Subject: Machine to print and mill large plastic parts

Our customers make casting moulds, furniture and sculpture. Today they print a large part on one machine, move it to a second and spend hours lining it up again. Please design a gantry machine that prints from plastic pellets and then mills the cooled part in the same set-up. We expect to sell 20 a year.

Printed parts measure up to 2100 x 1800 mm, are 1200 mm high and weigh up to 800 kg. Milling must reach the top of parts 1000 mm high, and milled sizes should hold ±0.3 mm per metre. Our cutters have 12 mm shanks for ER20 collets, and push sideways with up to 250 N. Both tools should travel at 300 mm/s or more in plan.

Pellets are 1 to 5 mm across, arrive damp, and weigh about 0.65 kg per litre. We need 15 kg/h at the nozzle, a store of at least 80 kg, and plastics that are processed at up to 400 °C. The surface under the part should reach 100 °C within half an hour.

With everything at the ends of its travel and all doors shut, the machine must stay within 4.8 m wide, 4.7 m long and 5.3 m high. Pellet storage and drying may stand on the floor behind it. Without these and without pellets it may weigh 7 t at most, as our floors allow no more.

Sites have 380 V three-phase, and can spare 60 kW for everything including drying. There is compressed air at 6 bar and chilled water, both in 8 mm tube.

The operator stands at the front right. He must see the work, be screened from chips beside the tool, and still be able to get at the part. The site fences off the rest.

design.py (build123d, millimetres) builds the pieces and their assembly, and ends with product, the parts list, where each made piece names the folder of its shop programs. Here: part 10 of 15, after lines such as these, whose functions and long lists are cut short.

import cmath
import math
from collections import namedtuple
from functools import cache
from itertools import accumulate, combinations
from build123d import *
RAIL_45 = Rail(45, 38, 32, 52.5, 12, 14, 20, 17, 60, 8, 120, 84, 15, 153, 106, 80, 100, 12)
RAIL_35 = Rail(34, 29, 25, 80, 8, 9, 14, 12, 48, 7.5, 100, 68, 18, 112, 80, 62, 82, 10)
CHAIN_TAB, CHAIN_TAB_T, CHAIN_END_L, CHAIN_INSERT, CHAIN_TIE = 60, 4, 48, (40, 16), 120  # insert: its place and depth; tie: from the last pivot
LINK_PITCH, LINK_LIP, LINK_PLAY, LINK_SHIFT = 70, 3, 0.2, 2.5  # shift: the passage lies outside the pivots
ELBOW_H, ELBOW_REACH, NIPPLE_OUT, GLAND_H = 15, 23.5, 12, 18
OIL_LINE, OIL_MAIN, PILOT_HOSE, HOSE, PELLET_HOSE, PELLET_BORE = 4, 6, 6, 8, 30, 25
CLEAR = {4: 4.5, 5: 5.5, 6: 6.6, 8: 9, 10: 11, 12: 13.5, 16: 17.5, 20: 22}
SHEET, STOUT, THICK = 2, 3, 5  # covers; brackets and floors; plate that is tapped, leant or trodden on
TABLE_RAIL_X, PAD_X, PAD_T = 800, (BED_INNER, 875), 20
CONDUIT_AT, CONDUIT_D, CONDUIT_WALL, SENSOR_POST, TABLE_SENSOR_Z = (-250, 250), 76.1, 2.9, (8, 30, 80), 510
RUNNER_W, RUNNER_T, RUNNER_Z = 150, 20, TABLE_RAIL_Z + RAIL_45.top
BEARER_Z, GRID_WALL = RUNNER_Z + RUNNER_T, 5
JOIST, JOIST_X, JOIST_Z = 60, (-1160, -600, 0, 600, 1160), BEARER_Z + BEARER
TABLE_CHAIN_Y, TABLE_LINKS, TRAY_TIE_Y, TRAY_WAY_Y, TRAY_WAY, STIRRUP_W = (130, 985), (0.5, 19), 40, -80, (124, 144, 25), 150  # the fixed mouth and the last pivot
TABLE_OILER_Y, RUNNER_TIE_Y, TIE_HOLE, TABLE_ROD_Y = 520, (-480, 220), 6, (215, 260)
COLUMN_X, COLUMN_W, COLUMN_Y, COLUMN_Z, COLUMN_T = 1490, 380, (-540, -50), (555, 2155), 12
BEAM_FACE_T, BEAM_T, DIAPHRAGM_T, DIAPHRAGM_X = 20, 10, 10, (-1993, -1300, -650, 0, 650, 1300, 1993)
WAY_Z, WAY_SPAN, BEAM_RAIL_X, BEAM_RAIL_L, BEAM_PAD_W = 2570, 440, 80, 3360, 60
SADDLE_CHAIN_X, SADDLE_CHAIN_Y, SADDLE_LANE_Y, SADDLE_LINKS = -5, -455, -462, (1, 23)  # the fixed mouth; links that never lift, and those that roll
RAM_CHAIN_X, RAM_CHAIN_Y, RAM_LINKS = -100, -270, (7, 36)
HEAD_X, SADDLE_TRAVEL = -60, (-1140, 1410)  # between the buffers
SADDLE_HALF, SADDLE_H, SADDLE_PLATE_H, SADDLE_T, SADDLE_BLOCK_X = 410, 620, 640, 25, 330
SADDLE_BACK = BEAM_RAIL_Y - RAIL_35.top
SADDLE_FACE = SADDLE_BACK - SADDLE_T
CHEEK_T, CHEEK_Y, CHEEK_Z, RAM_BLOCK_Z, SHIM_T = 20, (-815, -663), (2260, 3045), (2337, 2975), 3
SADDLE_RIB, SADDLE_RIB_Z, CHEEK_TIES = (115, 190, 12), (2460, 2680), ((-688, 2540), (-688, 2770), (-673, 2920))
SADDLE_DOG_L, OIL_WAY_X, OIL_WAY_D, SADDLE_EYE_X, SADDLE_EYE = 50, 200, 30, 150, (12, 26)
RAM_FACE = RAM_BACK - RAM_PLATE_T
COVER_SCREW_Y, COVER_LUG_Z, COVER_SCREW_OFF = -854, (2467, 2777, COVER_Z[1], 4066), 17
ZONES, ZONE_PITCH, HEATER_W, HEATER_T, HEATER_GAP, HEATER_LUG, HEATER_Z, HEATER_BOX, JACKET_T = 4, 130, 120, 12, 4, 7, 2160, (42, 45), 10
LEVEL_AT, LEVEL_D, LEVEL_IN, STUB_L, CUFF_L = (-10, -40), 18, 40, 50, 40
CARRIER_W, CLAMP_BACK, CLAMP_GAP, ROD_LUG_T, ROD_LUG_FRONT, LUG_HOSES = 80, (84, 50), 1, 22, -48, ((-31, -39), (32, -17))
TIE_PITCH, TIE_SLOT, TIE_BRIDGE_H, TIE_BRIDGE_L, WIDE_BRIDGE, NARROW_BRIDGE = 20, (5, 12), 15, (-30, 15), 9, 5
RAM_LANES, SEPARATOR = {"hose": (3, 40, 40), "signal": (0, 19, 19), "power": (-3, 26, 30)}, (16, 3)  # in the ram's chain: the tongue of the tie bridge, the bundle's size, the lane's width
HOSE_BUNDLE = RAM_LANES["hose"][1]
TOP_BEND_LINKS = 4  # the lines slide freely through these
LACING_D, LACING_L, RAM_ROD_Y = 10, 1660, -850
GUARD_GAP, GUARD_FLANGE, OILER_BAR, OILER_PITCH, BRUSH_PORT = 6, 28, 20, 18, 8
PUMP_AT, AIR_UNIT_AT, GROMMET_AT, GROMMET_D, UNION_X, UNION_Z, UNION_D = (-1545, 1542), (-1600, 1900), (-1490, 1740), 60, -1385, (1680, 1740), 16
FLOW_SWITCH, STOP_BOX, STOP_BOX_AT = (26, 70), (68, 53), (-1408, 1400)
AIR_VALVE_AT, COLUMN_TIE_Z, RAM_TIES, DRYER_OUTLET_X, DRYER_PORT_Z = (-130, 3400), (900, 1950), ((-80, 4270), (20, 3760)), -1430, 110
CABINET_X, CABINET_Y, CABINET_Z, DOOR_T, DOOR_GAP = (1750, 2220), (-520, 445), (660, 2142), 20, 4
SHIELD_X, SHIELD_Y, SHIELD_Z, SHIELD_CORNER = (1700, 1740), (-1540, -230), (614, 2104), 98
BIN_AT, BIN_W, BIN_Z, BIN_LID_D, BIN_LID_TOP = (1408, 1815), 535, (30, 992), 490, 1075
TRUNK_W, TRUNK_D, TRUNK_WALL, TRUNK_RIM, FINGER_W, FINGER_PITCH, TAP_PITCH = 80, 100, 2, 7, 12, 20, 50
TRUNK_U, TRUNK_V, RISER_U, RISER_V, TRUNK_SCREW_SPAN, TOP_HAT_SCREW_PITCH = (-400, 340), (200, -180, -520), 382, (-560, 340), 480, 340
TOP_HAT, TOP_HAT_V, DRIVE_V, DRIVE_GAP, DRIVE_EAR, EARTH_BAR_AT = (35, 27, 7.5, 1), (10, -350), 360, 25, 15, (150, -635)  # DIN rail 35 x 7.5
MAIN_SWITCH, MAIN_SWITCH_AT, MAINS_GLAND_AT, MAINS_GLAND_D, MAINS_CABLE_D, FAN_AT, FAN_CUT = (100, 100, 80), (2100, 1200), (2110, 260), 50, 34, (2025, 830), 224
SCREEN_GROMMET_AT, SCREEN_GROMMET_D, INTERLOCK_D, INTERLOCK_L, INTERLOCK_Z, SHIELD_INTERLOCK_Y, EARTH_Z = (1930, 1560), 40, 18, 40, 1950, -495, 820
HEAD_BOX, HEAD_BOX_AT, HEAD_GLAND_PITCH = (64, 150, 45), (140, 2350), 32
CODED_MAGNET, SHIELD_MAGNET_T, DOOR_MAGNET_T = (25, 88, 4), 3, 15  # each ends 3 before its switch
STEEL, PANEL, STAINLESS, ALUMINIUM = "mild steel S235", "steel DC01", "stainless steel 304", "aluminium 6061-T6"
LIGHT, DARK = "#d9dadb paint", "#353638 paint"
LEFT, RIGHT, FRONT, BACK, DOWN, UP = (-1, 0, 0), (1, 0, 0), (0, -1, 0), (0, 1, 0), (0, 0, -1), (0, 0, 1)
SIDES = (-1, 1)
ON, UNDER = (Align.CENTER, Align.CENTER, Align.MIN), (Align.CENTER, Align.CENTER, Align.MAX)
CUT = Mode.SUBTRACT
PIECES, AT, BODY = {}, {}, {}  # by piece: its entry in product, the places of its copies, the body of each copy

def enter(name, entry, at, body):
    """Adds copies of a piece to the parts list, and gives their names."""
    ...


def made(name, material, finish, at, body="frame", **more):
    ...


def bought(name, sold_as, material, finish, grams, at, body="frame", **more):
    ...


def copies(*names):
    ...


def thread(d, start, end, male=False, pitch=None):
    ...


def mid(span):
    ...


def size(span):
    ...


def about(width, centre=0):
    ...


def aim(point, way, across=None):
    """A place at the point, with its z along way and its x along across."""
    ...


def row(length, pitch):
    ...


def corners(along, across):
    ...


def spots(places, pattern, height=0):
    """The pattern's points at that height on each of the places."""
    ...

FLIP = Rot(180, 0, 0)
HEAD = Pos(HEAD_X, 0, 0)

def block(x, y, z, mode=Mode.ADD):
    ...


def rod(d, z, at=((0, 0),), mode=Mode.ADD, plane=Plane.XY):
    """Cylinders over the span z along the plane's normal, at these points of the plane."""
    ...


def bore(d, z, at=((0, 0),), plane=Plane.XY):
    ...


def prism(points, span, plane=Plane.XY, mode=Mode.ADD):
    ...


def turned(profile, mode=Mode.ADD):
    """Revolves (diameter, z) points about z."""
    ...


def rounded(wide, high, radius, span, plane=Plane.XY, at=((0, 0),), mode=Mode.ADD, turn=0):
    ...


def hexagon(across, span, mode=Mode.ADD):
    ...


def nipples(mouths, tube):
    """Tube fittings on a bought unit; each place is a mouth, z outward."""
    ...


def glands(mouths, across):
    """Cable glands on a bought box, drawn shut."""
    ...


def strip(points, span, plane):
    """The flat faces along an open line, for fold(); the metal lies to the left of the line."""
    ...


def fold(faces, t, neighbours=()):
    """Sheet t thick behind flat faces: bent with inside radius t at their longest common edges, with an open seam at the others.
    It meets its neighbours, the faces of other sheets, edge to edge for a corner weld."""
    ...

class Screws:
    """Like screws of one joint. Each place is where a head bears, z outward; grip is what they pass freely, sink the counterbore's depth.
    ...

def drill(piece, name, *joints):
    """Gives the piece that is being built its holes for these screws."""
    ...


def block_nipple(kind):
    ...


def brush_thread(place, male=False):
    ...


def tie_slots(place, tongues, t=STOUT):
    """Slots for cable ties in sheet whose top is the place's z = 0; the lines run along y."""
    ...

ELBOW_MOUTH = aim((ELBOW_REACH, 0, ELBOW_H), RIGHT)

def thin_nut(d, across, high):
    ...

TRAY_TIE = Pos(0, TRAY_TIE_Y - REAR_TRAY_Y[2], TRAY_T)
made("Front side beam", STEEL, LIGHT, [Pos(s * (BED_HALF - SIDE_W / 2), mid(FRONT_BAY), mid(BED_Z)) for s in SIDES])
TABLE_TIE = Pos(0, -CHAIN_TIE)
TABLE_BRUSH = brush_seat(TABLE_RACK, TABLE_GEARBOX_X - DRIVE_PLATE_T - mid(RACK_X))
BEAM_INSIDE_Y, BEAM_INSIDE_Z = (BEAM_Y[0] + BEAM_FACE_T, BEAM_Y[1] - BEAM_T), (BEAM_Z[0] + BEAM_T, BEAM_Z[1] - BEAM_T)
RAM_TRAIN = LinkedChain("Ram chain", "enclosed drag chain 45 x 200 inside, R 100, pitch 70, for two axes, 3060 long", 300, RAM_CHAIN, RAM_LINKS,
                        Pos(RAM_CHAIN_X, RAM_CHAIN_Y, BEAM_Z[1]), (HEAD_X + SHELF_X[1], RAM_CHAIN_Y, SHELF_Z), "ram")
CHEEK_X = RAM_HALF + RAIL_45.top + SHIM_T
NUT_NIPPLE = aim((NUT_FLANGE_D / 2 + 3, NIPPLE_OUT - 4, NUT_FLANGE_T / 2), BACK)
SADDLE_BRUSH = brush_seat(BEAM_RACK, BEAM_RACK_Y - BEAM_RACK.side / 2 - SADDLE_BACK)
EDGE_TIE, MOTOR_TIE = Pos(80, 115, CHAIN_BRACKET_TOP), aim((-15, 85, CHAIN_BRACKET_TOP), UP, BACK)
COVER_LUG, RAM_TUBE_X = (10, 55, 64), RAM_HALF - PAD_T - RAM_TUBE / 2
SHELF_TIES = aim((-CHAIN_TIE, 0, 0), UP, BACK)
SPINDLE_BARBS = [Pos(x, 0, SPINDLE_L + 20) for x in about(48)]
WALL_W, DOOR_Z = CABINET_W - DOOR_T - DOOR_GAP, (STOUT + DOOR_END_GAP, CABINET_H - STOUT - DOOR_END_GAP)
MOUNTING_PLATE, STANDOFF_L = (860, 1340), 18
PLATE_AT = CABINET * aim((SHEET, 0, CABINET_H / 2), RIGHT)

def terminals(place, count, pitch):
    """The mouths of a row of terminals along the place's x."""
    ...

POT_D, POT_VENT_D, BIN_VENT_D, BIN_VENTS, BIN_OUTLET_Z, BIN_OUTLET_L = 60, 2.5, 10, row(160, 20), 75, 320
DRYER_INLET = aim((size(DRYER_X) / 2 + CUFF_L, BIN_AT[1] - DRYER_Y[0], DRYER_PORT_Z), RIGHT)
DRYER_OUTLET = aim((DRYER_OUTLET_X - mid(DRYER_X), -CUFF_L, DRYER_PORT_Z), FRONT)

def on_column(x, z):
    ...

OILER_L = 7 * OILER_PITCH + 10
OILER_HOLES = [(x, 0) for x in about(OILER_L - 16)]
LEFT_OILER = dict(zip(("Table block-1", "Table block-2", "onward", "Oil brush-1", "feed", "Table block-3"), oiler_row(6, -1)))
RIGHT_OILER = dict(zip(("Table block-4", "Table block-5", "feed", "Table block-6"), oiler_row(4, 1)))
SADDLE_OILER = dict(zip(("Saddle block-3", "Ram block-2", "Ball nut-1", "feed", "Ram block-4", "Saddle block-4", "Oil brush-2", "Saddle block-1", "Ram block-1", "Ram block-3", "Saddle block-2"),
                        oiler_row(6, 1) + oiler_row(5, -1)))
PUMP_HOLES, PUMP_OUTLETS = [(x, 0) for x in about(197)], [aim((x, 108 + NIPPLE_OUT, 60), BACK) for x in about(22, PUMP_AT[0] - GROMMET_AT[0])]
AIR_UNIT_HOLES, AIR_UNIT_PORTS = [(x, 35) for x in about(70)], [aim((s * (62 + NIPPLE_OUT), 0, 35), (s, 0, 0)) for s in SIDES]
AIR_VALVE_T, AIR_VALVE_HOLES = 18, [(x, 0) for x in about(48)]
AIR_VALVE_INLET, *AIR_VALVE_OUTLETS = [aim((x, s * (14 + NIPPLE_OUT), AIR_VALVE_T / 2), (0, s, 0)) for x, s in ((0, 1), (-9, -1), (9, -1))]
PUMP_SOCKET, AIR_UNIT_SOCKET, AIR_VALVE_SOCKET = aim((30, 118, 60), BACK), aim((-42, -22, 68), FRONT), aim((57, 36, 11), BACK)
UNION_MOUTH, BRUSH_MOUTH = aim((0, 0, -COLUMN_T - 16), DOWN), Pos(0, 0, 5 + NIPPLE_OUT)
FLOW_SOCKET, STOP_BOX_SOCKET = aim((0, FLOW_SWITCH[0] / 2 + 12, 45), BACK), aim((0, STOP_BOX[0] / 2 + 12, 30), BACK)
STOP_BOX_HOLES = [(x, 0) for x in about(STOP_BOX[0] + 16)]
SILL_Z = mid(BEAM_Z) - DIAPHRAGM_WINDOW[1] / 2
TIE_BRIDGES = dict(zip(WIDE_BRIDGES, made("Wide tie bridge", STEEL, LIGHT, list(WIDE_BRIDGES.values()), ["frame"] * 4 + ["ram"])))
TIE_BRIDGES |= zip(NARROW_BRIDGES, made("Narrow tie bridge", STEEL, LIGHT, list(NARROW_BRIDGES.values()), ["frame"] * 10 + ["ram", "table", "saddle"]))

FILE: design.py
made("Lacing rod", STEEL, DARK, [*[HEAD * Pos(s * (AT["Cover lug"][-1].position.X - HEAD_X - (COVER_LUG[0] + LACING_D) / 2), RAM_ROD_Y, mid(COVER_LUG_Z[::3])) for s in SIDES],
                                *[aim((0, y, JOIST_Z - LACING_D / 2), RIGHT) for y in TABLE_ROD_Y]], ["ram"] * 2 + ["table"] * 2)
bought("Oil pump", "central lubrication pump, 2 L tank with level switch, two 6 mm outlets, 15 bar, 24 V 30 W", "aluminium and PC", "grey plastic", 2500, on_column(*PUMP_AT))
bought("Air unit", "air service unit for 8 mm tube: lockable dump valve, filter regulator 6 bar, gauge and pressure switch", "aluminium and PC", "grey plastic", 750, on_column(*AIR_UNIT_AT))
bought("Water union", "push-in bulkhead union M16 x 1, 8 mm tube", "brass", "nickel", 35, on_column(UNION_X, UNION_Z[0]),
       threads=[thread(UNION_D, (0, 0, 0), (0, 0, -COLUMN_T - 4), True, 1)])
bought("Flow switch", "water flow switch 1 l/min on a bulkhead union M16 x 1, 8 mm tube, PNP 24 V, plug M12", "brass", "nickel", 210, on_column(UNION_X, UNION_Z[1]),
       threads=PIECES["Water union"]["threads"])
bought("Rear stop box", "emergency stop button, red, in a yellow box 68 x 68, two break contacts, plug M12", "PC", "#e8c81e plastic", 190, on_column(*STOP_BOX_AT))
bought("Hose grommet", "rubber grommet for a 60 hole in 12 plate, bore 50", "rubber EPDM", "black rubber", 30, on_column(*GROMMET_AT))
bought("Left table oiler", "oil distributor with four metering pistons of 0.1 cm3, 6 mm in and onward, 4 mm out", "brass", "brass", 380,
       aim((-TABLE_RAIL_X + 30, TABLE_OILER_Y, BEARER_Z), UP, BACK), "table")
bought("Right table oiler", "oil distributor with three metering pistons of 0.1 cm3, 6 mm in, 4 mm out", "brass", "brass", 380,
       aim((TABLE_RAIL_X - 30, TABLE_OILER_Y, BEARER_Z), UP, BACK), "table")
bought("Saddle oiler", "oil distributor with ten metering pistons of 0.06 cm3, 6 mm in, 4 mm out", "brass", "brass", 400, HEAD * aim((0, SADDLE_FACE, WAY_Z + 60), FRONT), "saddle")
bought("Oil brush", "oiling brush M8 x 1 for 4 mm tube", "brass and PA6", "brass", 12, [AT["Table pinion guard"][0] * TABLE_BRUSH, AT["Saddle pinion guard"][0] * SADDLE_BRUSH],
       ["table", "saddle"], threads=[brush_thread(Pos(), True)])
bought("Air valve", "pneumatic solenoid valve 5/3, closed centre, push-in ports and silencers, 24 V 3 W, plug M8", "aluminium", "aluminium", 190,
       HEAD * aim((AIR_VALVE_AT[0], RAM_FACE, AIR_VALVE_AT[1]), FRONT), "ram")
bought("Hose cuff", "cuff with worm clip for spiral hose 30 x 25", "rubber PU", "black rubber", 40,
       [AT["Receiver inlet"][0] * Pos(0, 0, STUB_L + CUFF_L / 2), AT["Bin outlet"][0] * Pos(0, 0, BIN_OUTLET_L + CUFF_L / 2)], ["ram", "frame"])

SERVICE_SCREWS = Screws("Button screw", 6, 10, STOUT, spots(AT["Oil pump"], PUMP_HOLES, STOUT) + spots(AT["Air unit"], AIR_UNIT_HOLES, STOUT) + spots(AT["Rear stop box"], STOP_BOX_HOLES, STOUT))
TABLE_OILER_SCREWS = Screws("Cap screw", 6, 30, OILER_BAR, spots(AT["Left table oiler"] + AT["Right table oiler"], OILER_HOLES, OILER_BAR), "table")
SADDLE_OILER_SCREWS = Screws("Cap screw", 6, 30, OILER_BAR, spots(AT["Saddle oiler"], OILER_HOLES, OILER_BAR), "saddle")
AIR_VALVE_SCREWS = Screws("Cap screw", 4, 25, AIR_VALVE_T, spots(AT["Air valve"], AIR_VALVE_HOLES, AIR_VALVE_T), "ram")


def tie_bridge(tongues):
    foot, tip = TIE_BRIDGE_L
    with BuildPart() as bridge:
        fold(strip([(tip, TIE_BRIDGE_H), (foot, TIE_BRIDGE_H), (foot, 0)], about(tongues * TIE_PITCH + TIE_SLOT[0] + 2 * STOUT + 1), Plane.YZ), STOUT)
        tie_slots(Pos(0, 0, TIE_BRIDGE_H), tongues)
    return bridge.part


def make_wide_tie_bridge():
    return tie_bridge(WIDE_BRIDGE)


def make_narrow_tie_bridge():
    return tie_bridge(NARROW_BRIDGE)


def make_lacing_rod():
    with BuildPart() as bar:
        Box(LACING_D, LACING_D, LACING_L)
    return bar.part


def make_oil_pump():
    with BuildPart() as pump:
        rounded(215, 30, 5, (0, STOUT))
        rounded(170, 120, 15, (12, 142), Plane.XZ, [(0, 63)])  # tank
        rounded(176, 124, 6, (-108, 12), Plane.XZ, [(0, 63)])  # motor and timer
        bore(7, (0, STOUT), PUMP_HOLES)
        nipples(PUMP_OUTLETS, OIL_MAIN)
        rod(12, (-10, 0), plane=Plane(PUMP_SOCKET))
    return pump.part


def make_air_unit():
    with BuildPart() as unit:
        rounded(90, 90, 5, (0, STOUT))
        block(about(50), about(30), (0, 20))
        rounded(124, 40, 4, (15, 55))
        rod(36, (0, 115), [(0, 35)], plane=Plane.XZ)  # filter bowl
        rod(30, (-75, 0), [(0, 35)], plane=Plane.XZ)  # regulator's knob
        rod(38, (55, 75))  # gauge
        rod(26, (55, 72), [(42, 0)])  # dump valve's knob
        block(about(28, -42), about(28), (55, 80))  # pressure switch
        bore(7, (0, STOUT), AIR_UNIT_HOLES)
        nipples(AIR_UNIT_PORTS, HOSE)
        rod(12, (-10, 0), plane=Plane(AIR_UNIT_SOCKET))
    return unit.part


def make_water_union():  # the chiller stands apart, and its hoses are pushed in from outside
    with BuildPart() as union:
        hexagon(19, (0, 6))
        rod(UNION_D, (-COLUMN_T - 4, 0))
        rod(14, (UNION_MOUTH.position.Z, 16))
        Hole(HOSE / 2)
    return union.part


def make_flow_switch():  # in the return: without flow the control switches off barrel and spindle
    across, long = FLOW_SWITCH
    with BuildPart() as switch:
        add(make_water_union())
        rod(across, (16, long))
        rod(14, (0, long + NIPPLE_OUT))
        rod(12, (-across / 2, 0), plane=Plane(FLOW_SOCKET))
        Hole(HOSE / 2)
    return switch.part


def make_rear_stop_box():  # for whoever tends pump, air and dryer; box and button are one here
    wide, deep = STOP_BOX
    with BuildPart() as box:
        rounded(wide, wide, 6, (0, deep))
        rounded(wide + 30, 20, 4, (0, STOUT))
        turned([(0, deep), (29, deep), (29, deep + 20), (40, deep + 22), (40, deep + 32), (30, deep + 37), (0, deep + 38)])
        rod(12, (-14, 0), plane=Plane(STOP_BOX_SOCKET))
        bore(CLEAR[6], (0, STOUT), STOP_BOX_HOLES)
    return box.part


def grommet(d, wall):
    with BuildPart() as rubber:
        turned([(d - 10, 3), (d + 6, 3), (d + 6, 0), (d, 0), (d, -wall), (d + 4, -wall), (d - 1, -wall - 3), (d - 10, -wall - 3)])  # the inner lip has a lead-in
        fillet(rubber.edges().filter_by(GeomType.CIRCLE).group_by(SortBy.RADIUS)[0], 3)
    return rubber.part


def make_hose_grommet():
    return grommet(GROMMET_D, COLUMN_T)


def oiler(mouths):
    with BuildPart() as bar:
        Box(OILER_L, OILER_BAR, OILER_BAR, align=ON)
        bore(CLEAR[6], (0, OILER_BAR), OILER_HOLES)
        for name, mouth in mouths.items():
            nipples([mouth], OIL_MAIN if name in ("feed", "onward") else OIL_LINE)
    return bar.part


def make_left_table_oiler():
    return oiler(LEFT_OILER)


def make_right_table_oiler():
    return oiler(RIGHT_OILER)


def make_saddle_oiler():
    return oiler(SADDLE_OILER)


def make_oil_brush():
    with BuildPart() as brush:
        hexagon(11, (0, 5))
        rod(BRUSH_PORT, (-STOUT - 1, 0))
        rod(6.5, (0.1 - STOUT - GUARD_GAP, 0))  # bristles, as the teeth lay them over
        nipples([BRUSH_MOUTH], OIL_LINE)
        Hole(1)
    return brush.part


def make_air_valve():  # without current it shuts both ports, and the slide stays where it is
    with BuildPart() as valve:
        rounded(60, 28, 2, (0, AIR_VALVE_T))
        block((30, 80), about(22), (1, AIR_VALVE_T + 3))  # coils
        block((45, 70), (11, 36), (2, AIR_VALVE_T + 2))  # plug
        rod(9, (-26, 0), [(x, AIR_VALVE_T / 2) for x in about(30)], plane=Plane.XZ)  # silencers
        bore(CLEAR[4], (0, AIR_VALVE_T), AIR_VALVE_HOLES)
        nipples([AIR_VALVE_INLET], HOSE)
        nipples(AIR_VALVE_OUTLETS, PILOT_HOSE)
    return valve.part


def make_hose_cuff():  # cuff and worm clip are one here
    with BuildPart() as cuff:
        rod(PELLET_HOSE + 6, (-CUFF_L, 0))
        Hole(PELLET_BORE / 2 - 0.05)
    return cuff.part


# ---------------------------------------------------------------- Electrics
Device = namedtuple("Device", "wide high deep shoulder top bottom bundle", defaults=[12])  # top, bottom: its sockets, each a number of screw terminals or a plug
BUS = {"bus in": "RJ45", "bus out": "RJ45"}
SERVO_SOCKETS = {"mains": 4, "motor": 6, "safe": 5, "encoder": "D-sub 9", **BUS}
DEVICES = {  # sold as, grams, sizes
    "Table drive": ("bus servo amplifier 1.5 kW, 400 V, quick stop, safe torque off", 2200, Device(80, 150, 180, 180, {}, SERVO_SOCKETS, 17)),
    "Saddle drive": ("bus servo amplifier 1 kW, 400 V, quick stop, safe torque off", 2200, Device(80, 150, 180, 180, {}, SERVO_SOCKETS, 17)),
    "Head drive": ("bus servo amplifier 3 kW, 400 V, quick stop, safe torque off, brake output and resistor", 4500, Device(110, 230, 200, 200, {}, SERVO_SOCKETS, 17)),
    "Inverter": ("bus inverter 2.2 kW, 400 V, 400 Hz, braking resistor, quick stop, safe torque off", 2400, Device(140, 160, 160, 160, {}, {"mains": 4, "motor": 4, "safe": 5, "bus in": "RJ45"}, 17)),
    "Line filter": ("book-size line filter 3 x 480 V, 30 A", 1200, Device(60, 220, 110, 110, {}, {"in": 4, "out": 4})),
    "Controller": ("CNC computer for a 35 mm rail, 24 V 25 W", 1100, Device(90, 140, 130, 120, {"supply": 2, "video": "HDMI", "touch": "USB-A", "stick": "USB-A"}, {"bus out": "RJ45"})),
    "Signal block": ("bus terminal block, 24 inputs and 12 outputs of 2 A in two groups, 24 V", 550,
                     Device(130, 100, 90, 80, {"supply": 4, **BUS}, {"panel": 9, "limits": 12, "head": 13, "services": 14, "table": 6})),
    "Safety relay": ("configurable two-channel safety relay, five circuits, six outputs with delays, watched reset, 24 V", 350,
                     Device(45, 100, 115, 85, {"supply": 2, "loops": 6, "shield": 4}, {"outputs": 6, "limiter": 4, "rear stop": 4})),
    "Fuse block": ("electronic fuses 5 x 4 A with 0 V terminals, 24 V", 200, Device(45, 90, 115, 90, {"in": 2}, dict.fromkeys("12345", 2))),
    "Power supply": ("rail power supply 230 V to 24 V 10 A", 700, Device(60, 125, 125, 115, {"out": 2}, {"in": 3})),
    "Zone controller": ("four-zone bus temperature controller with fused solid-state relays and over-temperature contact, 480 V 16 A", 1600,
                        Device(100, 145, 195, 170, {"supply": 4, "probes": 8, **BUS}, {"mains": 5, "loads": 10})),
    "Drive breaker": ("breaker 3-pole C25 400 V for a 35 mm rail", 350, Device(54, 85, 74, 50, {"in": 3}, {"out": 3})),
    "Bed breaker": ("residual-current breaker 3-pole C25 30 mA 400 V for a 35 mm rail", 390, Device(54, 85, 74, 50, {"in": 3}, {"out": 3})),
    "Heater breaker": ("residual-current breaker 4-pole C16 30 mA 400 V for a 35 mm rail", 500, Device(72, 85, 74, 50, {"in": 4}, {"out": 4})),
    "Control breaker": ("breaker 2-pole C6 230 V for a 35 mm rail", 230, Device(36, 85, 74, 50, {"in": 2}, {"out": 2})),
    "Main breaker": ("breaker 4-pole C100 400 V for a 35 mm rail", 820, Device(108, 85, 74, 50, {"in": 4}, {"out": 4})),
    "Contactor": ("safety contactor 3-pole 80 A AC-1, mirror contact, coil 24 V", 900, Device(55, 114, 135, 96, {"in": 3, "coil": 4}, {"out": 3})),
    "Feed block": ("distribution block 4-pole 125 A for a 35 mm rail", 330, Device(60, 95, 85, 80, dict.fromkeys("1234", 4), {"in": 4, "on": 3})),
    "Drive terminals": ("distribution terminals 4-pole 41 A, five outlets, for a 35 mm rail", 120, Device(36, 80, 85, 80, dict.fromkeys("12345", 4), {"in": 4}, 20)),
    "Dryer terminals": ("row of five rail terminals 4 mm2 with screwed end stop", 70, Device(30, 60, 50, 40, {"out": 5}, {"in": 5})),
}
DRIVES = {"T1": "Table drive", "T2": "Saddle drive", "T3": "Head drive", "T4": "Head drive", "T5": "Inverter", "Z1": "Line filter"}
RAIL_ROWS = ({"A1": "Controller", "A2": "Signal block", "K0": "Safety relay", "F8": "Fuse block", "G1": "Power supply", "X4": "Drive terminals",
              "E1": "Zone controller", "E2": "Zone controller", "E3": "Zone controller"},
             {"F4": "Drive breaker", "F5": "Bed breaker", "F6": "Bed breaker", "F7": "Heater breaker", "X2": "Feed block", "K2": "Contactor", "K1": "Contactor", "X1": "Feed block",
              "F1": "Main breaker", "F2": "Control breaker", "F3": "Heater breaker", "X3": "Dryer terminals"})
TRUNKS = ("Upper duct", "Middle duct", "Lower duct")
HEAT_SINK, CLIP_Z, EARTH_BAR_L, EARTH_WAYS = 50, 2, 200, 12
PLATE_FACE = PLATE_AT * Pos(0, 0, STANDOFF_L + THICK)
SWITCH_AT = aim((MAIN_SWITCH_AT[0], CABINET_Y[1], MAIN_SWITCH_AT[1]), BACK, LEFT)
SWITCH_HOLES, SWITCH_PLATE_T, SWITCH_INSERT_L = corners(MAIN_SWITCH[0] + 16, MAIN_SWITCH[1] + 16), 11, 10
SWITCH_TERMINALS = [aim((0, s * MAIN_SWITCH[1] / 2, 25 - MAIN_SWITCH[2]), (0, s, 0)) for s in SIDES]
EARTH_TERMINALS, FAN_TERMINALS = aim((0, 6, 18), BACK), aim((0, 76, -60), BACK)
INTERLOCKS = [aim((CABINET_X[0], SHIELD_INTERLOCK_Y, INTERLOCK_Z), LEFT), aim((CABINET_X[0] + WALL_W, CABINET_Y[1] - 22, INTERLOCK_Z), RIGHT)]
EARTH_STUDS = [aim((CABINET_X[1] - 90, CABINET_Y[0] + SHEET, EARTH_Z), BACK), aim((CABINET_X[1] - SHEET, CABINET_Y[0] + 150, EARTH_Z), LEFT),
               aim((DIAPHRAGM_X[-2] + DIAPHRAGM_T / 2, mid(BEAM_INSIDE_Y) + 130, SILL_Z - 40), RIGHT)]
HEAD_BOX_HOLES = [(0, y) for y in about(HEAD_BOX[1] + 20)]
HEAD_SOCKETS = [aim((x, HEAD_BOX[1] / 2 + GLAND_H, z), BACK) for x, z in ((-17, 25), (17, 35), (17, 11))]  # heaters, probes, limiter
HEATER_GLANDS, PROBE_GLANDS = [aim((-HEAD_BOX[0] / 2 - GLAND_H, y, 25), LEFT) for y in row(ZONES * HEAD_GLAND_PITCH, HEAD_GLAND_PITCH)], [Pos(0, y, HEAD_BOX[2] + GLAND_H) for y in row(ZONES * HEAD_GLAND_PITCH, HEAD_GLAND_PITCH)]
ISOLATOR, CODED_SWITCH, MAINS_GLAND = "flush main switch 4-pole 125 A, lockable", "coded magnetic safety switch M18, two channels, with its magnet and nut", "nylon gland M50 x 1.5 with lock nut"
TAGS = {}  # the copy of each device


def line_up(tags, level, gap):
    """Devices side by side from the front, on a rail's line; drives stand on that level."""
    start = TRUNK_U[0]
    for tag, name in tags.items():
        sold_as, grams, device = DEVICES[name]
        place = PLATE_FACE * Pos(start + device.wide / 2, level + device.high / 2 * (tags is DRIVES))
        TAGS[tag], = bought(name, sold_as, "PC-ABS V0", "dark grey plastic" if tags is DRIVES else "light grey plastic", grams, place)
        start += device.wide + gap


def drive_holes(name):
    wide, high = DEVICES[name][2][:2]
    return corners(wide - 20, high + DRIVE_EAR)[::3]


line_up(DRIVES, DRIVE_V, DRIVE_GAP)
line_up(RAIL_ROWS[0], TOP_HAT_V[0], 4)
line_up(RAIL_ROWS[1], TOP_HAT_V[1], 2)
bought("Top-hat rail", "DIN rail 35 x 7.5, 740 long", "steel", "zinc steel", 250, spots([PLATE_FACE], [(mid(TRUNK_U), v) for v in TOP_HAT_V]))
for trunk, level in zip(TRUNKS, TRUNK_V):
    bought(trunk, "slotted wiring duct 80 x 100, 740 long", "PVC", "grey plastic", 330, PLATE_FACE * Pos(mid(TRUNK_U), level))
bought("Riser duct", "slotted wiring duct 80 x 100, 900 long", "PVC", "grey plastic", 380, PLATE_FACE * Pos(RISER_U, mid(RISER_V)) * Rot(0, 0, 90))
bought("Duct lid", "lid of a wiring duct 80, 740 long", "PVC", "grey plastic", 110, [AT[trunk][0] * Pos(0, 0, TRUNK_D) for trunk in TRUNKS])
bought("Riser lid", "lid of a wiring duct 80, 900 long", "PVC", "grey plastic", 125, AT["Riser duct"][0] * Pos(0, 0, TRUNK_D))
bought("Earth bar", "earth bar 12 ways, 35 mm2", "brass", "brass", 380, PLATE_FACE * Pos(EARTH_BAR_AT))
bought("Main switch", ISOLATOR, "PA6", "#e8c81e plastic", 700, SWITCH_AT, threads=[thread(5, (x, y, 0), (x, y, SWITCH_INSERT_L)) for x, y in SWITCH_HOLES])
bought("Main switch handle", ISOLATOR, "PA6", "#c0201e plastic", 60, SWITCH_AT, "switch handle")
bought("Mains gland", MAINS_GLAND, "PA6", "light grey plastic", 120, aim((*MAINS_GLAND_AT, CABINET_Z[0]), DOWN), threads=[thread(MAINS_GLAND_D, (0, 0, 0), (0, 0, -15), True, 1.5)])
bought("Gland nut", MAINS_GLAND, "PA6", "light grey plastic", 14, Pos(*MAINS_GLAND_AT, CABINET_Z[0] + STOUT), threads=[thread(MAINS_GLAND_D, (0, 0, 0), (0, 0, 10), pitch=1.5)])
bought("Cabinet fan", "snap-in filter fan for a 224 cut-out, 180 m3/h, 230 V 35 W", "ABS", "light grey plastic", 1800, aim((FAN_AT[0], CABINET_Y[1], FAN_AT[1]), BACK, LEFT))
bought("Screen grommet", "rubber grommet for a 40 hole in 2 sheet, bore 30", "rubber EPDM", "black rubber", 6, aim((SCREEN_GROMMET_AT[0], CABINET_Y[0], SCREEN_GROMMET_AT[1]), FRONT))
bought("Interlock", CODED_SWITCH, "PA6", "#c0201e plastic", 40, INTERLOCKS, threads=[thread(INTERLOCK_D, (0, 0, 0), (0, 0, -INTERLOCK_L), True, 1)])
bought("Interlock nut", CODED_SWITCH, "PA6", "black plastic", 2, [at * Pos(0, 0, -SHEET) * FLIP for at in INTERLOCKS], threads=[thread(INTERLOCK_D, (0, 0, 0), (0, 0, 4), pitch=1)])
bought("Interlock magnet", "coded magnet 88 x 25 x 3", "PA6", "#c0201e plastic", 15, aim((SHIELD_X[1], SHIELD_INTERLOCK_Y, INTERLOCK_Z), RIGHT), "shield")
bought("Door magnet", "coded magnet 88 x 25 on its spacer, 15 high", "PA6", "#c0201e plastic", 45, aim((CABINET_X[1] - SHEET, INTERLOCKS[1].position.Y, INTERLOCK_Z), LEFT), "door")
bought("Earth stud", "earthing weld stud M6 x 16 with collar", "steel", "copper", 5, EARTH_STUDS, ["frame", "door", "frame"], threads=[thread(6, (0, 0, 2), (0, 0, 16), True)])
enter("Earth nut", {"bought": "ISO4032 M6"}, spots(EARTH_STUDS, [(0, 0)], 4), ["frame", "door", "frame"])
bought("Head box", "aluminium terminal box 150 x 64 x 45, with ceramic and type K terminals, a four-channel safety temperature limiter 480 C, three sockets and eight cable glands",
       "aluminium", "grey paint", 780,
       HEAD * aim((HEAD_BOX_AT[0], RAM_FACE, HEAD_BOX_AT[1]), FRONT), "ram")

TRUNK_SCREWS = Screws("Button screw", 5, 8, TRUNK_WALL, spots([AT[trunk][0] for trunk in (*TRUNKS, "Riser duct")], [(x, 0) for x in about(TRUNK_SCREW_SPAN)], TRUNK_WALL))
TOP_HAT_SCREWS = Screws("Button screw", 5, 6, TOP_HAT[3], spots(AT["Top-hat rail"], [(x, 0) for x in row(3 * TOP_HAT_SCREW_PITCH, TOP_HAT_SCREW_PITCH)], TOP_HAT[3]))
DRIVE_SCREWS = Screws("Button screw", 5, 8, STOUT, [at for name in dict.fromkeys(DRIVES.values()) for at in spots(AT[name], drive_holes(name), STOUT)]
                      + spots(AT["Earth bar"], [(x, 0) for x in about(EARTH_BAR_L + DRIVE_EAR)], STOUT))
MAIN_SWITCH_SCREWS = Screws("Button screw", 5, 10, SHEET, spots([SWITCH_AT * FLIP], SWITCH_HOLES, SHEET))
HEAD_BOX_SCREWS = Screws("Button screw", 6, 10, STOUT, spots(AT["Head box"], HEAD_BOX_HOLES, STOUT), "ram")


def sockets(name):
    """Each socket's place, kind and pitch. They lie behind each other on the device's top and bottom, on drives in two columns."""
    device, found = DEVICES[name][2], {}
    columns, deep = (1 + (len(device.bottom) > 2), (HEAT_SINK, device.shoulder)) if name in DRIVES.values() else (1, (TOP_HAT[2], min(device.shoulder, TRUNK_D - 5)))
    for side, kinds in ((1, device.top), (-1, device.bottom)):
        for k, (socket, kind) in enumerate(kinds.items()):
            x, z = (k % columns - (columns - 1) / 2) * device.wide / 2, deep[0] + (k // columns + 0.5) * size(deep) * columns / len(kinds)
            found[socket] = aim((x, side * device.high / 2, z), (0, side, 0)), kind, isinstance(kind, int) and min((device.wide / columns - 2) / kind, 18)
    return found


def nearest_trunk(v):
    return min(range(len(TRUNKS)), key=lambda k: abs(TRUNK_V[k] - v))


def device_sockets(name):
    for place, kind, pitch in sockets(name).values():
        if pitch:
            terminals(place, kind, pitch)
        else:
            rounded(14, 5, 1, (-8, 0), Plane(place), mode=CUT)


def make_drive(name):
    wide, high, deep = DEVICES[name][2][:3]
    with BuildPart() as case:
        block(about(wide), about(high), (0, deep))
        fillet(case.edges().filter_by(Axis.Y).group_by(Axis.Z)[-1], 4)
        block(about(wide), about(high + 2 * DRIVE_EAR), (0, STOUT))
        for x in row(wide - 4, 12):
            block(about(8, x), about(high), (5, HEAT_SINK - 4), CUT)  # air ways of the heat sink
        block(about(0.7 * wide), about(20, high / 2 - 25), (deep, deep + 2))  # display and keys
        bore(6, (0, STOUT), drive_holes(name))
        device_sockets(name)
    return case.part


def make_rail_device(name):  # DIN rail 35 x 7.5
    device, (rail, crown, top, t) = DEVICES[name][2], TOP_HAT
    with BuildPart() as case:
        block(about(device.wide), about(device.high), (CLIP_Z, device.shoulder))
        block(about(device.wide), about(0.55 * device.high), (CLIP_Z, device.deep))
        block(about(device.wide), about(rail - 1), (0, top), CUT)
        block(about(device.wide), about(rail), (top - t, top), CUT)  # its clip
        if "breaker" in name:
            block(about(device.wide - 8), (2, 10), (device.deep, device.deep + 8))  # toggle
        device_sockets(name)
    return case.part


def make_top_hat_rail():
    wide, crown, high, t = TOP_HAT
    half = [(crown / 2, 0), (crown / 2, high - t), (wide / 2, high - t), (wide / 2, high), (crown / 2 - t, high), (crown / 2 - t, t)]
    with BuildPart() as rail:
        prism(half + [(-y, z) for y, z in half[::-1]], about(size(TRUNK_U)), Plane.YZ)
        drill(rail, "Top-hat rail", TOP_HAT_SCREWS)
    return rail.part


def slotted_duct(name, long, ways):
    """ways: where bundles pass its walls and the fingers are broken out, each x, y and width."""
    fingers = [(x, side) for x in row(long, FINGER_PITCH) for side in SIDES if all(y * side < 0 or abs(x - at) > (wide + FINGER_W) / 2 + 3 for at, y, wide in ways)]
    outside, inside = TRUNK_W / 2, TRUNK_W / 2 - TRUNK_WALL
    with BuildPart() as finger:
        block(about(FINGER_W), (inside, outside), (TRUNK_RIM, TRUNK_D))
        block(about(FINGER_W), (outside - 0.7, outside), (TRUNK_D - 7, TRUNK_D - 4), CUT)  # takes the lid's barb
    with BuildPart() as duct:
        Box(long, TRUNK_W, TRUNK_RIM, align=ON)
        block(about(long), about(2 * inside), (TRUNK_WALL, TRUNK_RIM), CUT)
        add([Pos(x, 0) * Rot(0, 0, 90 - 90 * side) * finger.part for x, side in fingers])
        drill(duct, name, TRUNK_SCREWS)
    return duct.part


def make_wiring_duct(name):
    level = TRUNKS.index(name)
    ways = [(EARTH_BAR_AT[0] - mid(TRUNK_U) + x, -1, 20) for x in (-25, 58) if nearest_trunk(EARTH_BAR_AT[1]) == level]
    for device in DEVICES:
        for u, v, w in ((PLATE_FACE.inverse() * at * socket[0]).position for at in AT[device] for socket in sockets(device).values()):
            ways += [(u - mid(TRUNK_U), v - TRUNK_V[level], DEVICES[device][2].bundle)] * (nearest_trunk(v) == level)
    return slotted_duct(name, size(TRUNK_U), ways)


def make_riser_duct():
    return slotted_duct("Riser duct", size(RISER_V), [(v - mid(RISER_V), side, wide) for v in TRUNK_V for side, wide in zip(SIDES, (6, TRUNK_W - 6))])


def duct_lid(long):
    half = [(TRUNK_W / 2 + y, z) for y, z in ((0, 0), (0, -4), (-0.6, -4), (0, -6), (1.5, -6), (1.5, 1.5))]
    with BuildPart() as lid:
        prism(half + [(-y, z) for y, z in half[::-1]], about(long), Plane.YZ)
    return lid.part


def make_duct_lid():
    return duct_lid(size(TRUNK_U))


def make_riser_lid():
    return duct_lid(size(RISER_V))


def make_earth_bar():
    with BuildPart() as bar:
        Box(EARTH_BAR_L, 12, 26, align=ON)
        block(about(EARTH_BAR_L + 2 * DRIVE_EAR), about(12), (0, STOUT))
        bore(CLEAR[5], (0, STOUT), [(x, 0) for x in about(EARTH_BAR_L + DRIVE_EAR)])
        terminals(EARTH_TERMINALS, EARTH_WAYS, EARTH_BAR_L / EARTH_WAYS)
    return bar.part

def make_main_switch():
    wide, high, deep = MAIN_SWITCH
    with BuildPart() as switch:
        rounded(wide, high, 3, (-deep, 0))
        rounded(wide + 32, high + 32, 6, (0, SWITCH_PLATE_T))
        rod(80, (0, 15))  # collar that takes the padlocks
        bore(14.1, (-20, 15))
        bore(20, (-20, -14.9))
        prism([(-2, -2), (16, -2), (16, 9), (9, 16), (-2, 16)], (8, 15), mode=CUT)  # the quarter turn's stops
        for place in SWITCH_TERMINALS:
            terminals(place, 4, wide / 4)
        bore(5, (0, SWITCH_INSERT_L), SWITCH_HOLES)  # brass inserts
    return switch.part


def make_main_switch_handle():
    with BuildPart() as handle:
        rod(70, (15.1, 22))
        rounded(18, 76, 6, (22, 48))
        rod(14, (-19.9, 16))
        rod(19.9, (-19.9, -15))
        block((0, 14), about(4), (9, 16))  # stop tongue
    return handle.part


def make_mains_gland():
    with BuildPart() as gland:
        hexagon(60, (0, 12))
        rod(MAINS_GLAND_D, (-15, 44))
        hexagon(60, (18, 38))
        Hole(MAINS_CABLE_D / 2)
    return gland.part


def make_gland_nut():
    return thin_nut(MAINS_GLAND_D, 60, 10)


def make_cabinet_fan():
    with BuildPart() as fan:
        Box(FAN_CUT + 31, FAN_CUT + 31, 25, align=ON)
        chamfer(fan.edges().group_by(Axis.Z)[-1], 10)
        block(about(FAN_CUT - 1), about(FAN_CUT - 1), (-18, 0))
        block(about(FAN_CUT + 1), about(40), (-SHEET - 3, -SHEET))  # barbs
        block(about(152), about(152), (-107, 0))
        bore(145, (-107, 5))
        rod(58, (-100, 6))  # motor
        for y in row(190, 12):
            block(about(190), about(6, y), (5, 25), CUT)
        terminals(FAN_TERMINALS, 2, 6)
    return fan.part


def make_screen_grommet():
    return grommet(SCREEN_GROMMET_D, SHEET)


def make_interlock():
    with BuildPart() as switch:
        rod(INTERLOCK_D, (-INTERLOCK_L, 0))
        rod(INTERLOCK_D + 6, (0, 4))
    return switch.part


def make_interlock_nut():
    return thin_nut(INTERLOCK_D, 24, 4)


def coded_magnet(thick):
    with BuildPart() as magnet:
        rounded(*CODED_MAGNET, (0, thick))
    return magnet.part


def make_interlock_magnet():
    return coded_magnet(SHIELD_MAGNET_T)


def make_door_magnet():
    return coded_magnet(DOOR_MAGNET_T)


def make_earth_stud():
    with BuildPart() as stud:
        rod(16, (0, 2))
        rod(6, (0, 16))
    return stud.part


def make_earth_nut():
    return thin_nut(6, 10, 5.2)


def make_head_box():
    wide, high, deep = HEAD_BOX
    with BuildPart() as box:
        rounded(wide, high, 4, (0, deep))
        rounded(20, high + 40, 4, (0, STOUT))
        bore(CLEAR[6], (0, STOUT), HEAD_BOX_HOLES)
        for socket, d in zip(HEAD_SOCKETS, (23, 17, 12)):
            rod(d, (-GLAND_H, 0), plane=Plane(socket))
        glands(HEATER_GLANDS + PROBE_GLANDS, 14)
    return box.part


# ---------------------------------------------------------------- Harnesses
# A run lists its ends and holds in turn, with the points that the fitter leads it over between them.
PLUG_OUT = {"M23": 64, "M17": 52, "M12": 40, "M8": 30, "D-sub": 34, "RJ45": 22, "HDMI": 30, "USB-A": 24, "USB-B": 24, "barrel": 24, "ferrule": 5, "ring": 11}
BRIDGE_TOP = Pos(0, 0, TIE_BRIDGE_H)

def where(copy):
    name, _, number = copy.rpartition("-")
    return AT[name][int(number) - 1]


def port(copy, place, by, **more):
    """A line's end, at a place on the copy whose z points out of the socket."""
    at = where(copy) * place
    return {"on": copy, "by": by, "at": list(at.position), "out": list(at.z_axis.direction), "row": list(at.x_axis.direction), **more}


def tie(bridge, tongue, d, place=BRIDGE_TOP):
    """A tie round a bundle d across and a tongue of the bridge, counted from the middle one."""
    copy = TIE_BRIDGES.get(bridge, bridge)
    at = where(copy) * place * Pos(tongue * TIE_PITCH, 0, d / 2)
    return {"tie": copy, "at": list(at.position), "along": list(at.y_axis.direction)}


def hold(at, along, **how):
    return {"at": list(at), "along": list(along), **how}


def free_length(start, points, end, dressed):
    """From one end or hold over the points to the next: along a fair curve, or straight and bent by hand."""
    def leaves(stop, toward):
        if "out" not in stop:
            return Vector(stop["at"]), Vector(stop["along"]) * math.copysign(1, (Vector(toward) - Vector(stop["at"])).dot(Vector(stop["along"])))
        way = Vector(stop.get("exit", stop["out"]))
        return Vector(stop["at"]) + (Vector(stop["out"]) + way) * PLUG_OUT.get(stop["by"].split()[0], 0) / 2, way

    (a, out), (b, back) = leaves(start, (*points, end["at"])[0]), leaves(end, (start["at"], *points)[-1])
    way = [a, *map(Vector, points), b]
    chords = [q - p for p, q in zip(way, way[1:])]
    if dressed:
        return round(sum(chord.length for chord in chords) - len(points))
    heads = [head.normalized() / 3 for head in (out, *[p.normalized() + q.normalized() for p, q in zip(chords, chords[1:])], -back)]
    bows = [Edge.make_bezier(p, p + s * chord.length, p + chord - e * chord.length, p + chord) for p, chord, s, e in zip(way, chords, heads, heads[1:])]
    return math.ceil(sum(bow.length + 1 for bow in bows) + 2 * len(points))


def harness(name, after, ends, holds, *runs, **lines):
    """Cuts each run to length, unless its length is given."""
    stops, cut = ends | holds, []
    for run in (run if isinstance(run, dict) else {"via": run} for run in runs):
        marks, via = [k for k, item in enumerate(run["via"]) if isinstance(item, str)], run["via"][:1]
        for start, *points, end in (run["via"][a:b + 1] for a, b in zip(marks, marks[1:])):
            long = points.pop(0) if points and isinstance(points[0], int) else free_length(stops[start], points, stops[end], "in" in run or "dressed" in run)
            via += [long, *map(list, points), end]
        cut.append(run | {"via": via})
    return {"name": name, "after": after, "ends": ends, "holds": holds, "runs": cut, **lines}


def tied(*via):
    return {"via": list(via), "cover": "ties"}


def dressed(*via, **more):
    return {"via": list(via), "dressed": True, **more}


def in_chain(*via):
    return {"via": list(via), "chain": True}


def tie_to_tie(links):
    return CHAIN_TAB - TIE_BRIDGE_L[0] + round(sum(links) * LINK_PITCH) + CHAIN_TIE


def in_lane(place, lane):
    return place * Pos(LINK_PITCH / 2, lane * TIE_PITCH, -LINK_SHIFT)


def ram_lane(name):
    """The holds of a bundle in the ram's chain: a tie at each end, and the separators of every second link below the top bend."""
    lane, d, _ = RAM_LANES[name]
    middles = {k: in_lane(place, lane) for k, place in enumerate(RAM_TRAIN.places[:-TOP_BEND_LINKS], 1) if k % 2 == 0}
    return {f"{name} foot": tie("ram chain", -lane, d), **{f"{name} link {k}": hold(at.position, at.x_axis.direction, by=f"Ram chain link-{k}") for k, at in middles.items()},
            f"{name} shelf": tie("Chain shelf-1", lane, d, SHELF_TIES)}


def through_ram_chain(name):
    (foot, first, *others, shelf), lane = ram_lane(name), RAM_LANES[name][0]
    last = TOP_BEND_LINKS * LINK_PITCH + LINK_PITCH // 2 + CHAIN_TIE
    top_bend = [tuple(in_lane(place, lane).position) for place in RAM_TRAIN.places[-TOP_BEND_LINKS - 1:]]
    return [foot, tie_to_tie(RAM_LINKS) - 2 * LINK_PITCH * len(others) - last, first, *[item for other in others for item in (2 * LINK_PITCH, other)], last, *top_bend, shelf]


# ---------------------------------------------------------------- Hoses
HOSE_KINDS = {OIL_LINE: "white PA hose 4x2.5", PILOT_HOSE: "blue PU hose 6x4", HOSE: "blue PU hose 8x6", PELLET_HOSE: "grey PU spiral hose 30x25"}  # its wire keeps the spiral hose round down to R 45
OIL_MAIN_KIND = "black PA hose 6x3"  # PA12: 44 bar working and 130 bursting, for the pump's 15
OIL_POINTS = {"Table block": block_nipple(RAIL_45), "Saddle block": block_nipple(RAIL_35), "Ram block": block_nipple(RAIL_45), "Ball nut": NUT_NIPPLE, "Oil brush": BRUSH_MOUTH}


def fitting(copy, place, d=0, **more):
    """d: the bore of a wide one, whose rim takes the hose."""
    return port(copy, place * Pos(d / 2, 0, 0), "fitting", pins={"1": list((where(copy) * place).position)}, **more)


def hose(d, start, end):
    return {"kind": HOSE_KINDS[d], "d": d, "from": start, "to": end}


def oil_main(start, end):
    return hose(OIL_MAIN, start, end) | {"kind": OIL_MAIN_KIND}


def single_hose(name, after, d, start, end, *way, **holds):
    return harness(name, after, {"start": start, "end": end}, holds, ["start", *way, "end"], cables=[hose(d, "start", "end")])


def oil_point(copy):
    """Its line is pushed in before anything covers it."""
    return fitting(copy, OIL_POINTS[copy.rpartition("-")[0]], after=copy)


def runner_oil(side, oiler, mouths):
    """From one of the table's distributors to the three blocks on its side."""
    name, (front, middle, rear) = oiler.replace("oiler-1", "oil"), [copy for copy in mouths if copy.startswith("Table block")]
    at = lambda inward, y, z: (side * (TABLE_RAIL_X - inward), y, RUNNER_Z + z)
    ends = {"first": fitting(oiler, mouths[front]), "second": fitting(oiler, mouths[middle]), "front": oil_point(front), "middle": oil_point(middle)}
    ties = {f"edge {k}": hold(at((RUNNER_W + 2 * OIL_LINE / k) / 2, y, RUNNER_T / 2), FRONT, tie=copies("Table runner")[side > 0]) for k, y in zip((2, 1), RUNNER_TIE_Y)}
    return [harness(f"{name} front", "@table frame", ends, ties, ["first", at(85, 430, 12), "edge 1", "edge 2", at(62, -550, -7), "front"],
                    ["second", at(100, 450, 15), "edge 1", at(62, 150, -7), "middle"], cables=[hose(OIL_LINE, "first", "front"), hose(OIL_LINE, "second", "middle")]),
            single_hose(f"{name} rear", "@table frame", OIL_LINE, fitting(oiler, mouths[rear]), oil_point(rear), at(84, 570, 18), at(50, 585, -5))]


def cheek_tie(side, level, d, outside=False):
    return hold((HEAD_X + side * (CHEEK_X + CHEEK_T + d / 2 if outside else CHEEK_X - d / 2), *CHEEK_TIES[level]), UP, tie=copies("Saddle cheek")[side > 0], after="Saddle oiler-1")


def saddle_oil(copy):
    """From the saddle's distributor: through the plate, along a cheek, or round the nut's bracket."""
    end, ties = oil_point(copy), {}
    side, upper = math.copysign(1, end["at"][0] - HEAD_X), end["at"][2] > WAY_Z
    if copy.startswith("Ram block"):
        way, ties = [(HEAD_X + side * 150, -655, CHEEK_TIES[upper][1] - SIDES[upper] * 45), "cheek"], {"cheek": cheek_tie(side, upper, OIL_LINE)}
    elif copy.startswith("Ball nut"):
        way = [(HEAD_X + 62, -640, 2780), (HEAD_X + 62, -680, 2860)]
    else:
        way = [(HEAD_X + side * 130, -630, (7 * end["at"][2] + WAY_Z) / 8), (HEAD_X + side * OIL_WAY_X, SADDLE_BACK - SADDLE_T / 2, end["at"][2])]
    return single_hose(f"Oil to {copy.lower()}", "@head", OIL_LINE, fitting("Saddle oiler-1", SADDLE_OILER[copy], after="Saddle oiler-1"), end, *way, **ties)


HOSES = [
    single_hose("Pellet suction", "@bin", PELLET_HOSE, fitting("Hose cuff-2", Pos(), PELLET_HOSE), fitting("Dryer-1", DRYER_INLET, PELLET_HOSE), (500, BIN_AT[1], 20), (-600, BIN_AT[1], 20)),
    harness("Head supply", "Dryer-1",
            {"dryer": fitting("Dryer-1", DRYER_OUTLET, PELLET_HOSE), "receiver": fitting("Hose cuff-1", Pos(), PELLET_HOSE),
             "air": fitting("Air unit-1", AIR_UNIT_PORTS[0], HOSE), "valve": fitting("Air valve-1", AIR_VALVE_INLET, HOSE),
             "flow": fitting("Water union-1", UNION_MOUTH, HOSE), "in": fitting("Water elbow-3", ELBOW_MOUTH, HOSE),
             "return": fitting("Flow switch-1", UNION_MOUTH, HOSE), "out": fitting("Water elbow-4", ELBOW_MOUTH, HOSE, after="Water elbow-4")},
            {"column 1": tie("left column 1", 3, PELLET_HOSE), "column 2": tie("left column 2", 3, HOSE_BUNDLE), "beam 1": tie("beam 1", -2, HOSE_BUNDLE), "beam 2": tie("beam 2", -2, HOSE_BUNDLE),
             **ram_lane("hose"), "ram 1": tie("ram 1", -2, HOSE_BUNDLE), "ram 2": tie("ram 2", 0, 2 * HOSE)},
            ["dryer", (DRYER_OUTLET_X, 1000, 20), (DRYER_OUTLET_X, 250, 20), (DRYER_OUTLET_X, -170, 400), "column 1", "column 2"],
            tied("column 2", (-1490, -255, 2240), "beam 1", "beam 2", (-430, -225, 2650), (-370, -210, 2850), "hose foot"), through_ram_chain("hose"),
            tied("hose shelf", (-325, -350, 4665), (-215, -620, 4625), (-190, -860, 4500), "ram 1"), ["ram 1", "receiver"],
            ["air", (-1470, 0, 1860), (-1480, 0, 1775), (-1490, -56, 1755), (-1470, -125, 1800), "column 2"], ["ram 1", "valve"],
            ["return", (-1395, -140, 1790), "column 2"], ["flow", (-1370, -165, 1770), "column 2"],
            ["ram 1", "ram 2", (-35, -930, 3450), (0, -948, 3260), (0, -948, 2900), "in"], ["ram 2", (0, -848, 3260), (0, -848, 2900), "out"],
            cables=[hose(PELLET_HOSE, "dryer", "receiver"), hose(HOSE, "air", "valve"), hose(HOSE, "flow", "in"), hose(HOSE, "out", "return")]),
    *[single_hose(f"Spindle water {name}", "Dryer-1", HOSE, fitting(elbow_copy, ELBOW_MOUTH, HOSE, after=elbow_copy), fitting("Spindle-1", barb), 495, crest, "lug",
                  lug=hold((AT["Rod lug"][0] * Pos(*hole, -ROD_LUG_T / 2)).position, DOWN, by="Rod lug-1"))
      for name, elbow_copy, barb, hole, crest in zip(("in", "out"), copies("Water elbow"), SPINDLE_BARBS, LUG_HOSES, ((-188, -950, 2850), (-155, -890, 2850)))],
    single_hose("Spindle up", "Dryer-1", PILOT_HOSE, fitting("Air valve-1", AIR_VALVE_OUTLETS[1], PILOT_HOSE), fitting("Throttle elbow-1", ELBOW_MOUTH, PILOT_HOSE),
                (-235, -860, 3150), (-235, -925, 2900)),
    single_hose("Spindle down", "Dryer-1", PILOT_HOSE, fitting("Air valve-1", AIR_VALVE_OUTLETS[0], PILOT_HOSE), fitting("Throttle elbow-2", ELBOW_MOUTH, PILOT_HOSE), (-225, -845, 3150)),
    harness("Table oil", "Hose grommet-1", {"pump": fitting("Oil pump-1", PUMP_OUTLETS[1], OIL_MAIN), "feed": fitting("Left table oiler-1", LEFT_OILER["feed"], OIL_MAIN)},
            {"column": tie("left column 1", -2, OIL_MAIN), "tray": tie("Cable tray-1", -1.3, OIL_MAIN, TRAY_TIE), "table": tie("Table chain bracket-1", -1.3, OIL_MAIN, TABLE_TIE)},
            ["pump", (-1503, -56, 1728), (-1510, -110, 1650), "column", (-1490, -220, 500), (-1200, *CONDUIT_AT), (-700, *CONDUIT_AT), (-440, -110, 345), "tray"],
            in_chain("tray", tie_to_tie(TABLE_LINKS), "table"), ["table", (-520, 590, 565), "feed"], cables=[oil_main("pump", "feed")]),
    harness("Table cross oil", "@table frame",
            {"onward": fitting("Left table oiler-1", LEFT_OILER["onward"], OIL_MAIN), "feed": fitting("Right table oiler-1", RIGHT_OILER["feed"], OIL_MAIN),
             "metered": fitting("Left table oiler-1", LEFT_OILER["Oil brush-1"]), "brush": oil_point("Oil brush-1")}, {"joist": tie("joist", -2, OIL_MAIN + OIL_LINE)},
            ["onward", (-480, 545, 668), "joist", "feed"], ["metered", (-480, 560, 668), "joist", (-5, 620, 640), (-12, 820, 605), (-15, 868, 560), "brush"],
            cables=[oil_main("onward", "feed"), hose(OIL_LINE, "metered", "brush")]),
    *runner_oil(-1, "Left table oiler-1", LEFT_OILER), *runner_oil(1, "Right table oiler-1", RIGHT_OILER),
    harness("Saddle oil", "Dryer-1", {"pump": fitting("Oil pump-1", PUMP_OUTLETS[0], OIL_MAIN), "feed": fitting("Saddle oiler-1", SADDLE_OILER["feed"], OIL_MAIN, after="Saddle oiler-1")},
            {"column": tie("left column 2", -3, OIL_MAIN), **{f"beam {k}": tie(f"beam {k}", 2, OIL_MAIN) for k in (1, 2, 3)}, "roof": tie("saddle chain", -1, OIL_MAIN),
             "saddle": tie("bracket", -1, OIL_MAIN), "edge": tie("Chain bracket-1", -0.2, OIL_MAIN, EDGE_TIE), "cheek": cheek_tie(1, 2, OIL_MAIN)},
            ["pump", (-1479, -56, 1728), (-1510, -130, 1790), "column", (-1550, -350, 2240), "beam 1", "beam 2", "beam 3", (190, -420, 2600), (180, -470, 2870), "roof"],
            in_chain("roof", tie_to_tie(SADDLE_LINKS), "saddle"), ["saddle", (-15, -495, 3103), "edge", (60, -605, 3085), (175, -650, 2995), "cheek", (110, -660, 2780), "feed"],
            cables=[oil_main("pump", "feed")]),
    *[saddle_oil(copy) for copy in SADDLE_OILER if copy != "feed"],
]

# ---------------------------------------------------------------- Wiring
# Mains 380 V 3N, 100 A, by the gland in the floor: main switch Q1, breaker F1, feed block X1. From X1:
#   F2, 230 V 6 A: cabinet fan, and supply G1, 24 V 10 A; its fuses F8 feed controller A1, screen, signal block A2, relay K0 with E1 to E3, and the drives' logic and brake
#   F3, 380 V 16 A 30 mA: dryer, by terminals X3
#   contactors K1 and K2 in series, then X2:
#     F4, 25 A, filter Z1, terminals X4 with a line and an earth for each drive: T1 table motor, T2 saddle motor, T3 ram motor and brake, T4 extruder motor (each with its encoder cable), T5 spindle
#     F5 and F6, 25 A 30 mA: E1 and E2, each four mats of 380 V 7.9 A, fused 10 A, with their thermocouples, by the table's chain and the mats' terminal box
#     F7, 16 A 30 mA: E3, three barrel heaters of 230 V 5.7 A and the head's of 2.2 A, fused 8 A, with their thermocouples, by the ram's chain and the head box
# The earth bar takes the cabinet, its door and the gantry; the mats' cables carry the earth on to the table's frame and both plates.
# Both stop buttons, the cabinet door, the over-temperature contacts of E1 to E3 and the barrel's own limiter, which reads each probe's second element, make K0 stop all motion and drop K1 and K2.
# The shield has its own two loops: it stops all motion, but leaves K1 and K2 in, so that bed and barrel stay warm.
# To stop motion K0 cuts the air valve's supply and opens the drives' quick-stop inputs, which A2 reads too; 2 s later, when axes and spindle stand, it takes their torque off. The reset button closes it again.
# A2 reads six limit sensors, the receiver's level, two reed switches, air pressure, water flow, oil level, dryer and buttons, and works air valve, oil pump, dryer's blower and lamps.
Cord = namedtuple("Cord", "kind d cores amps")
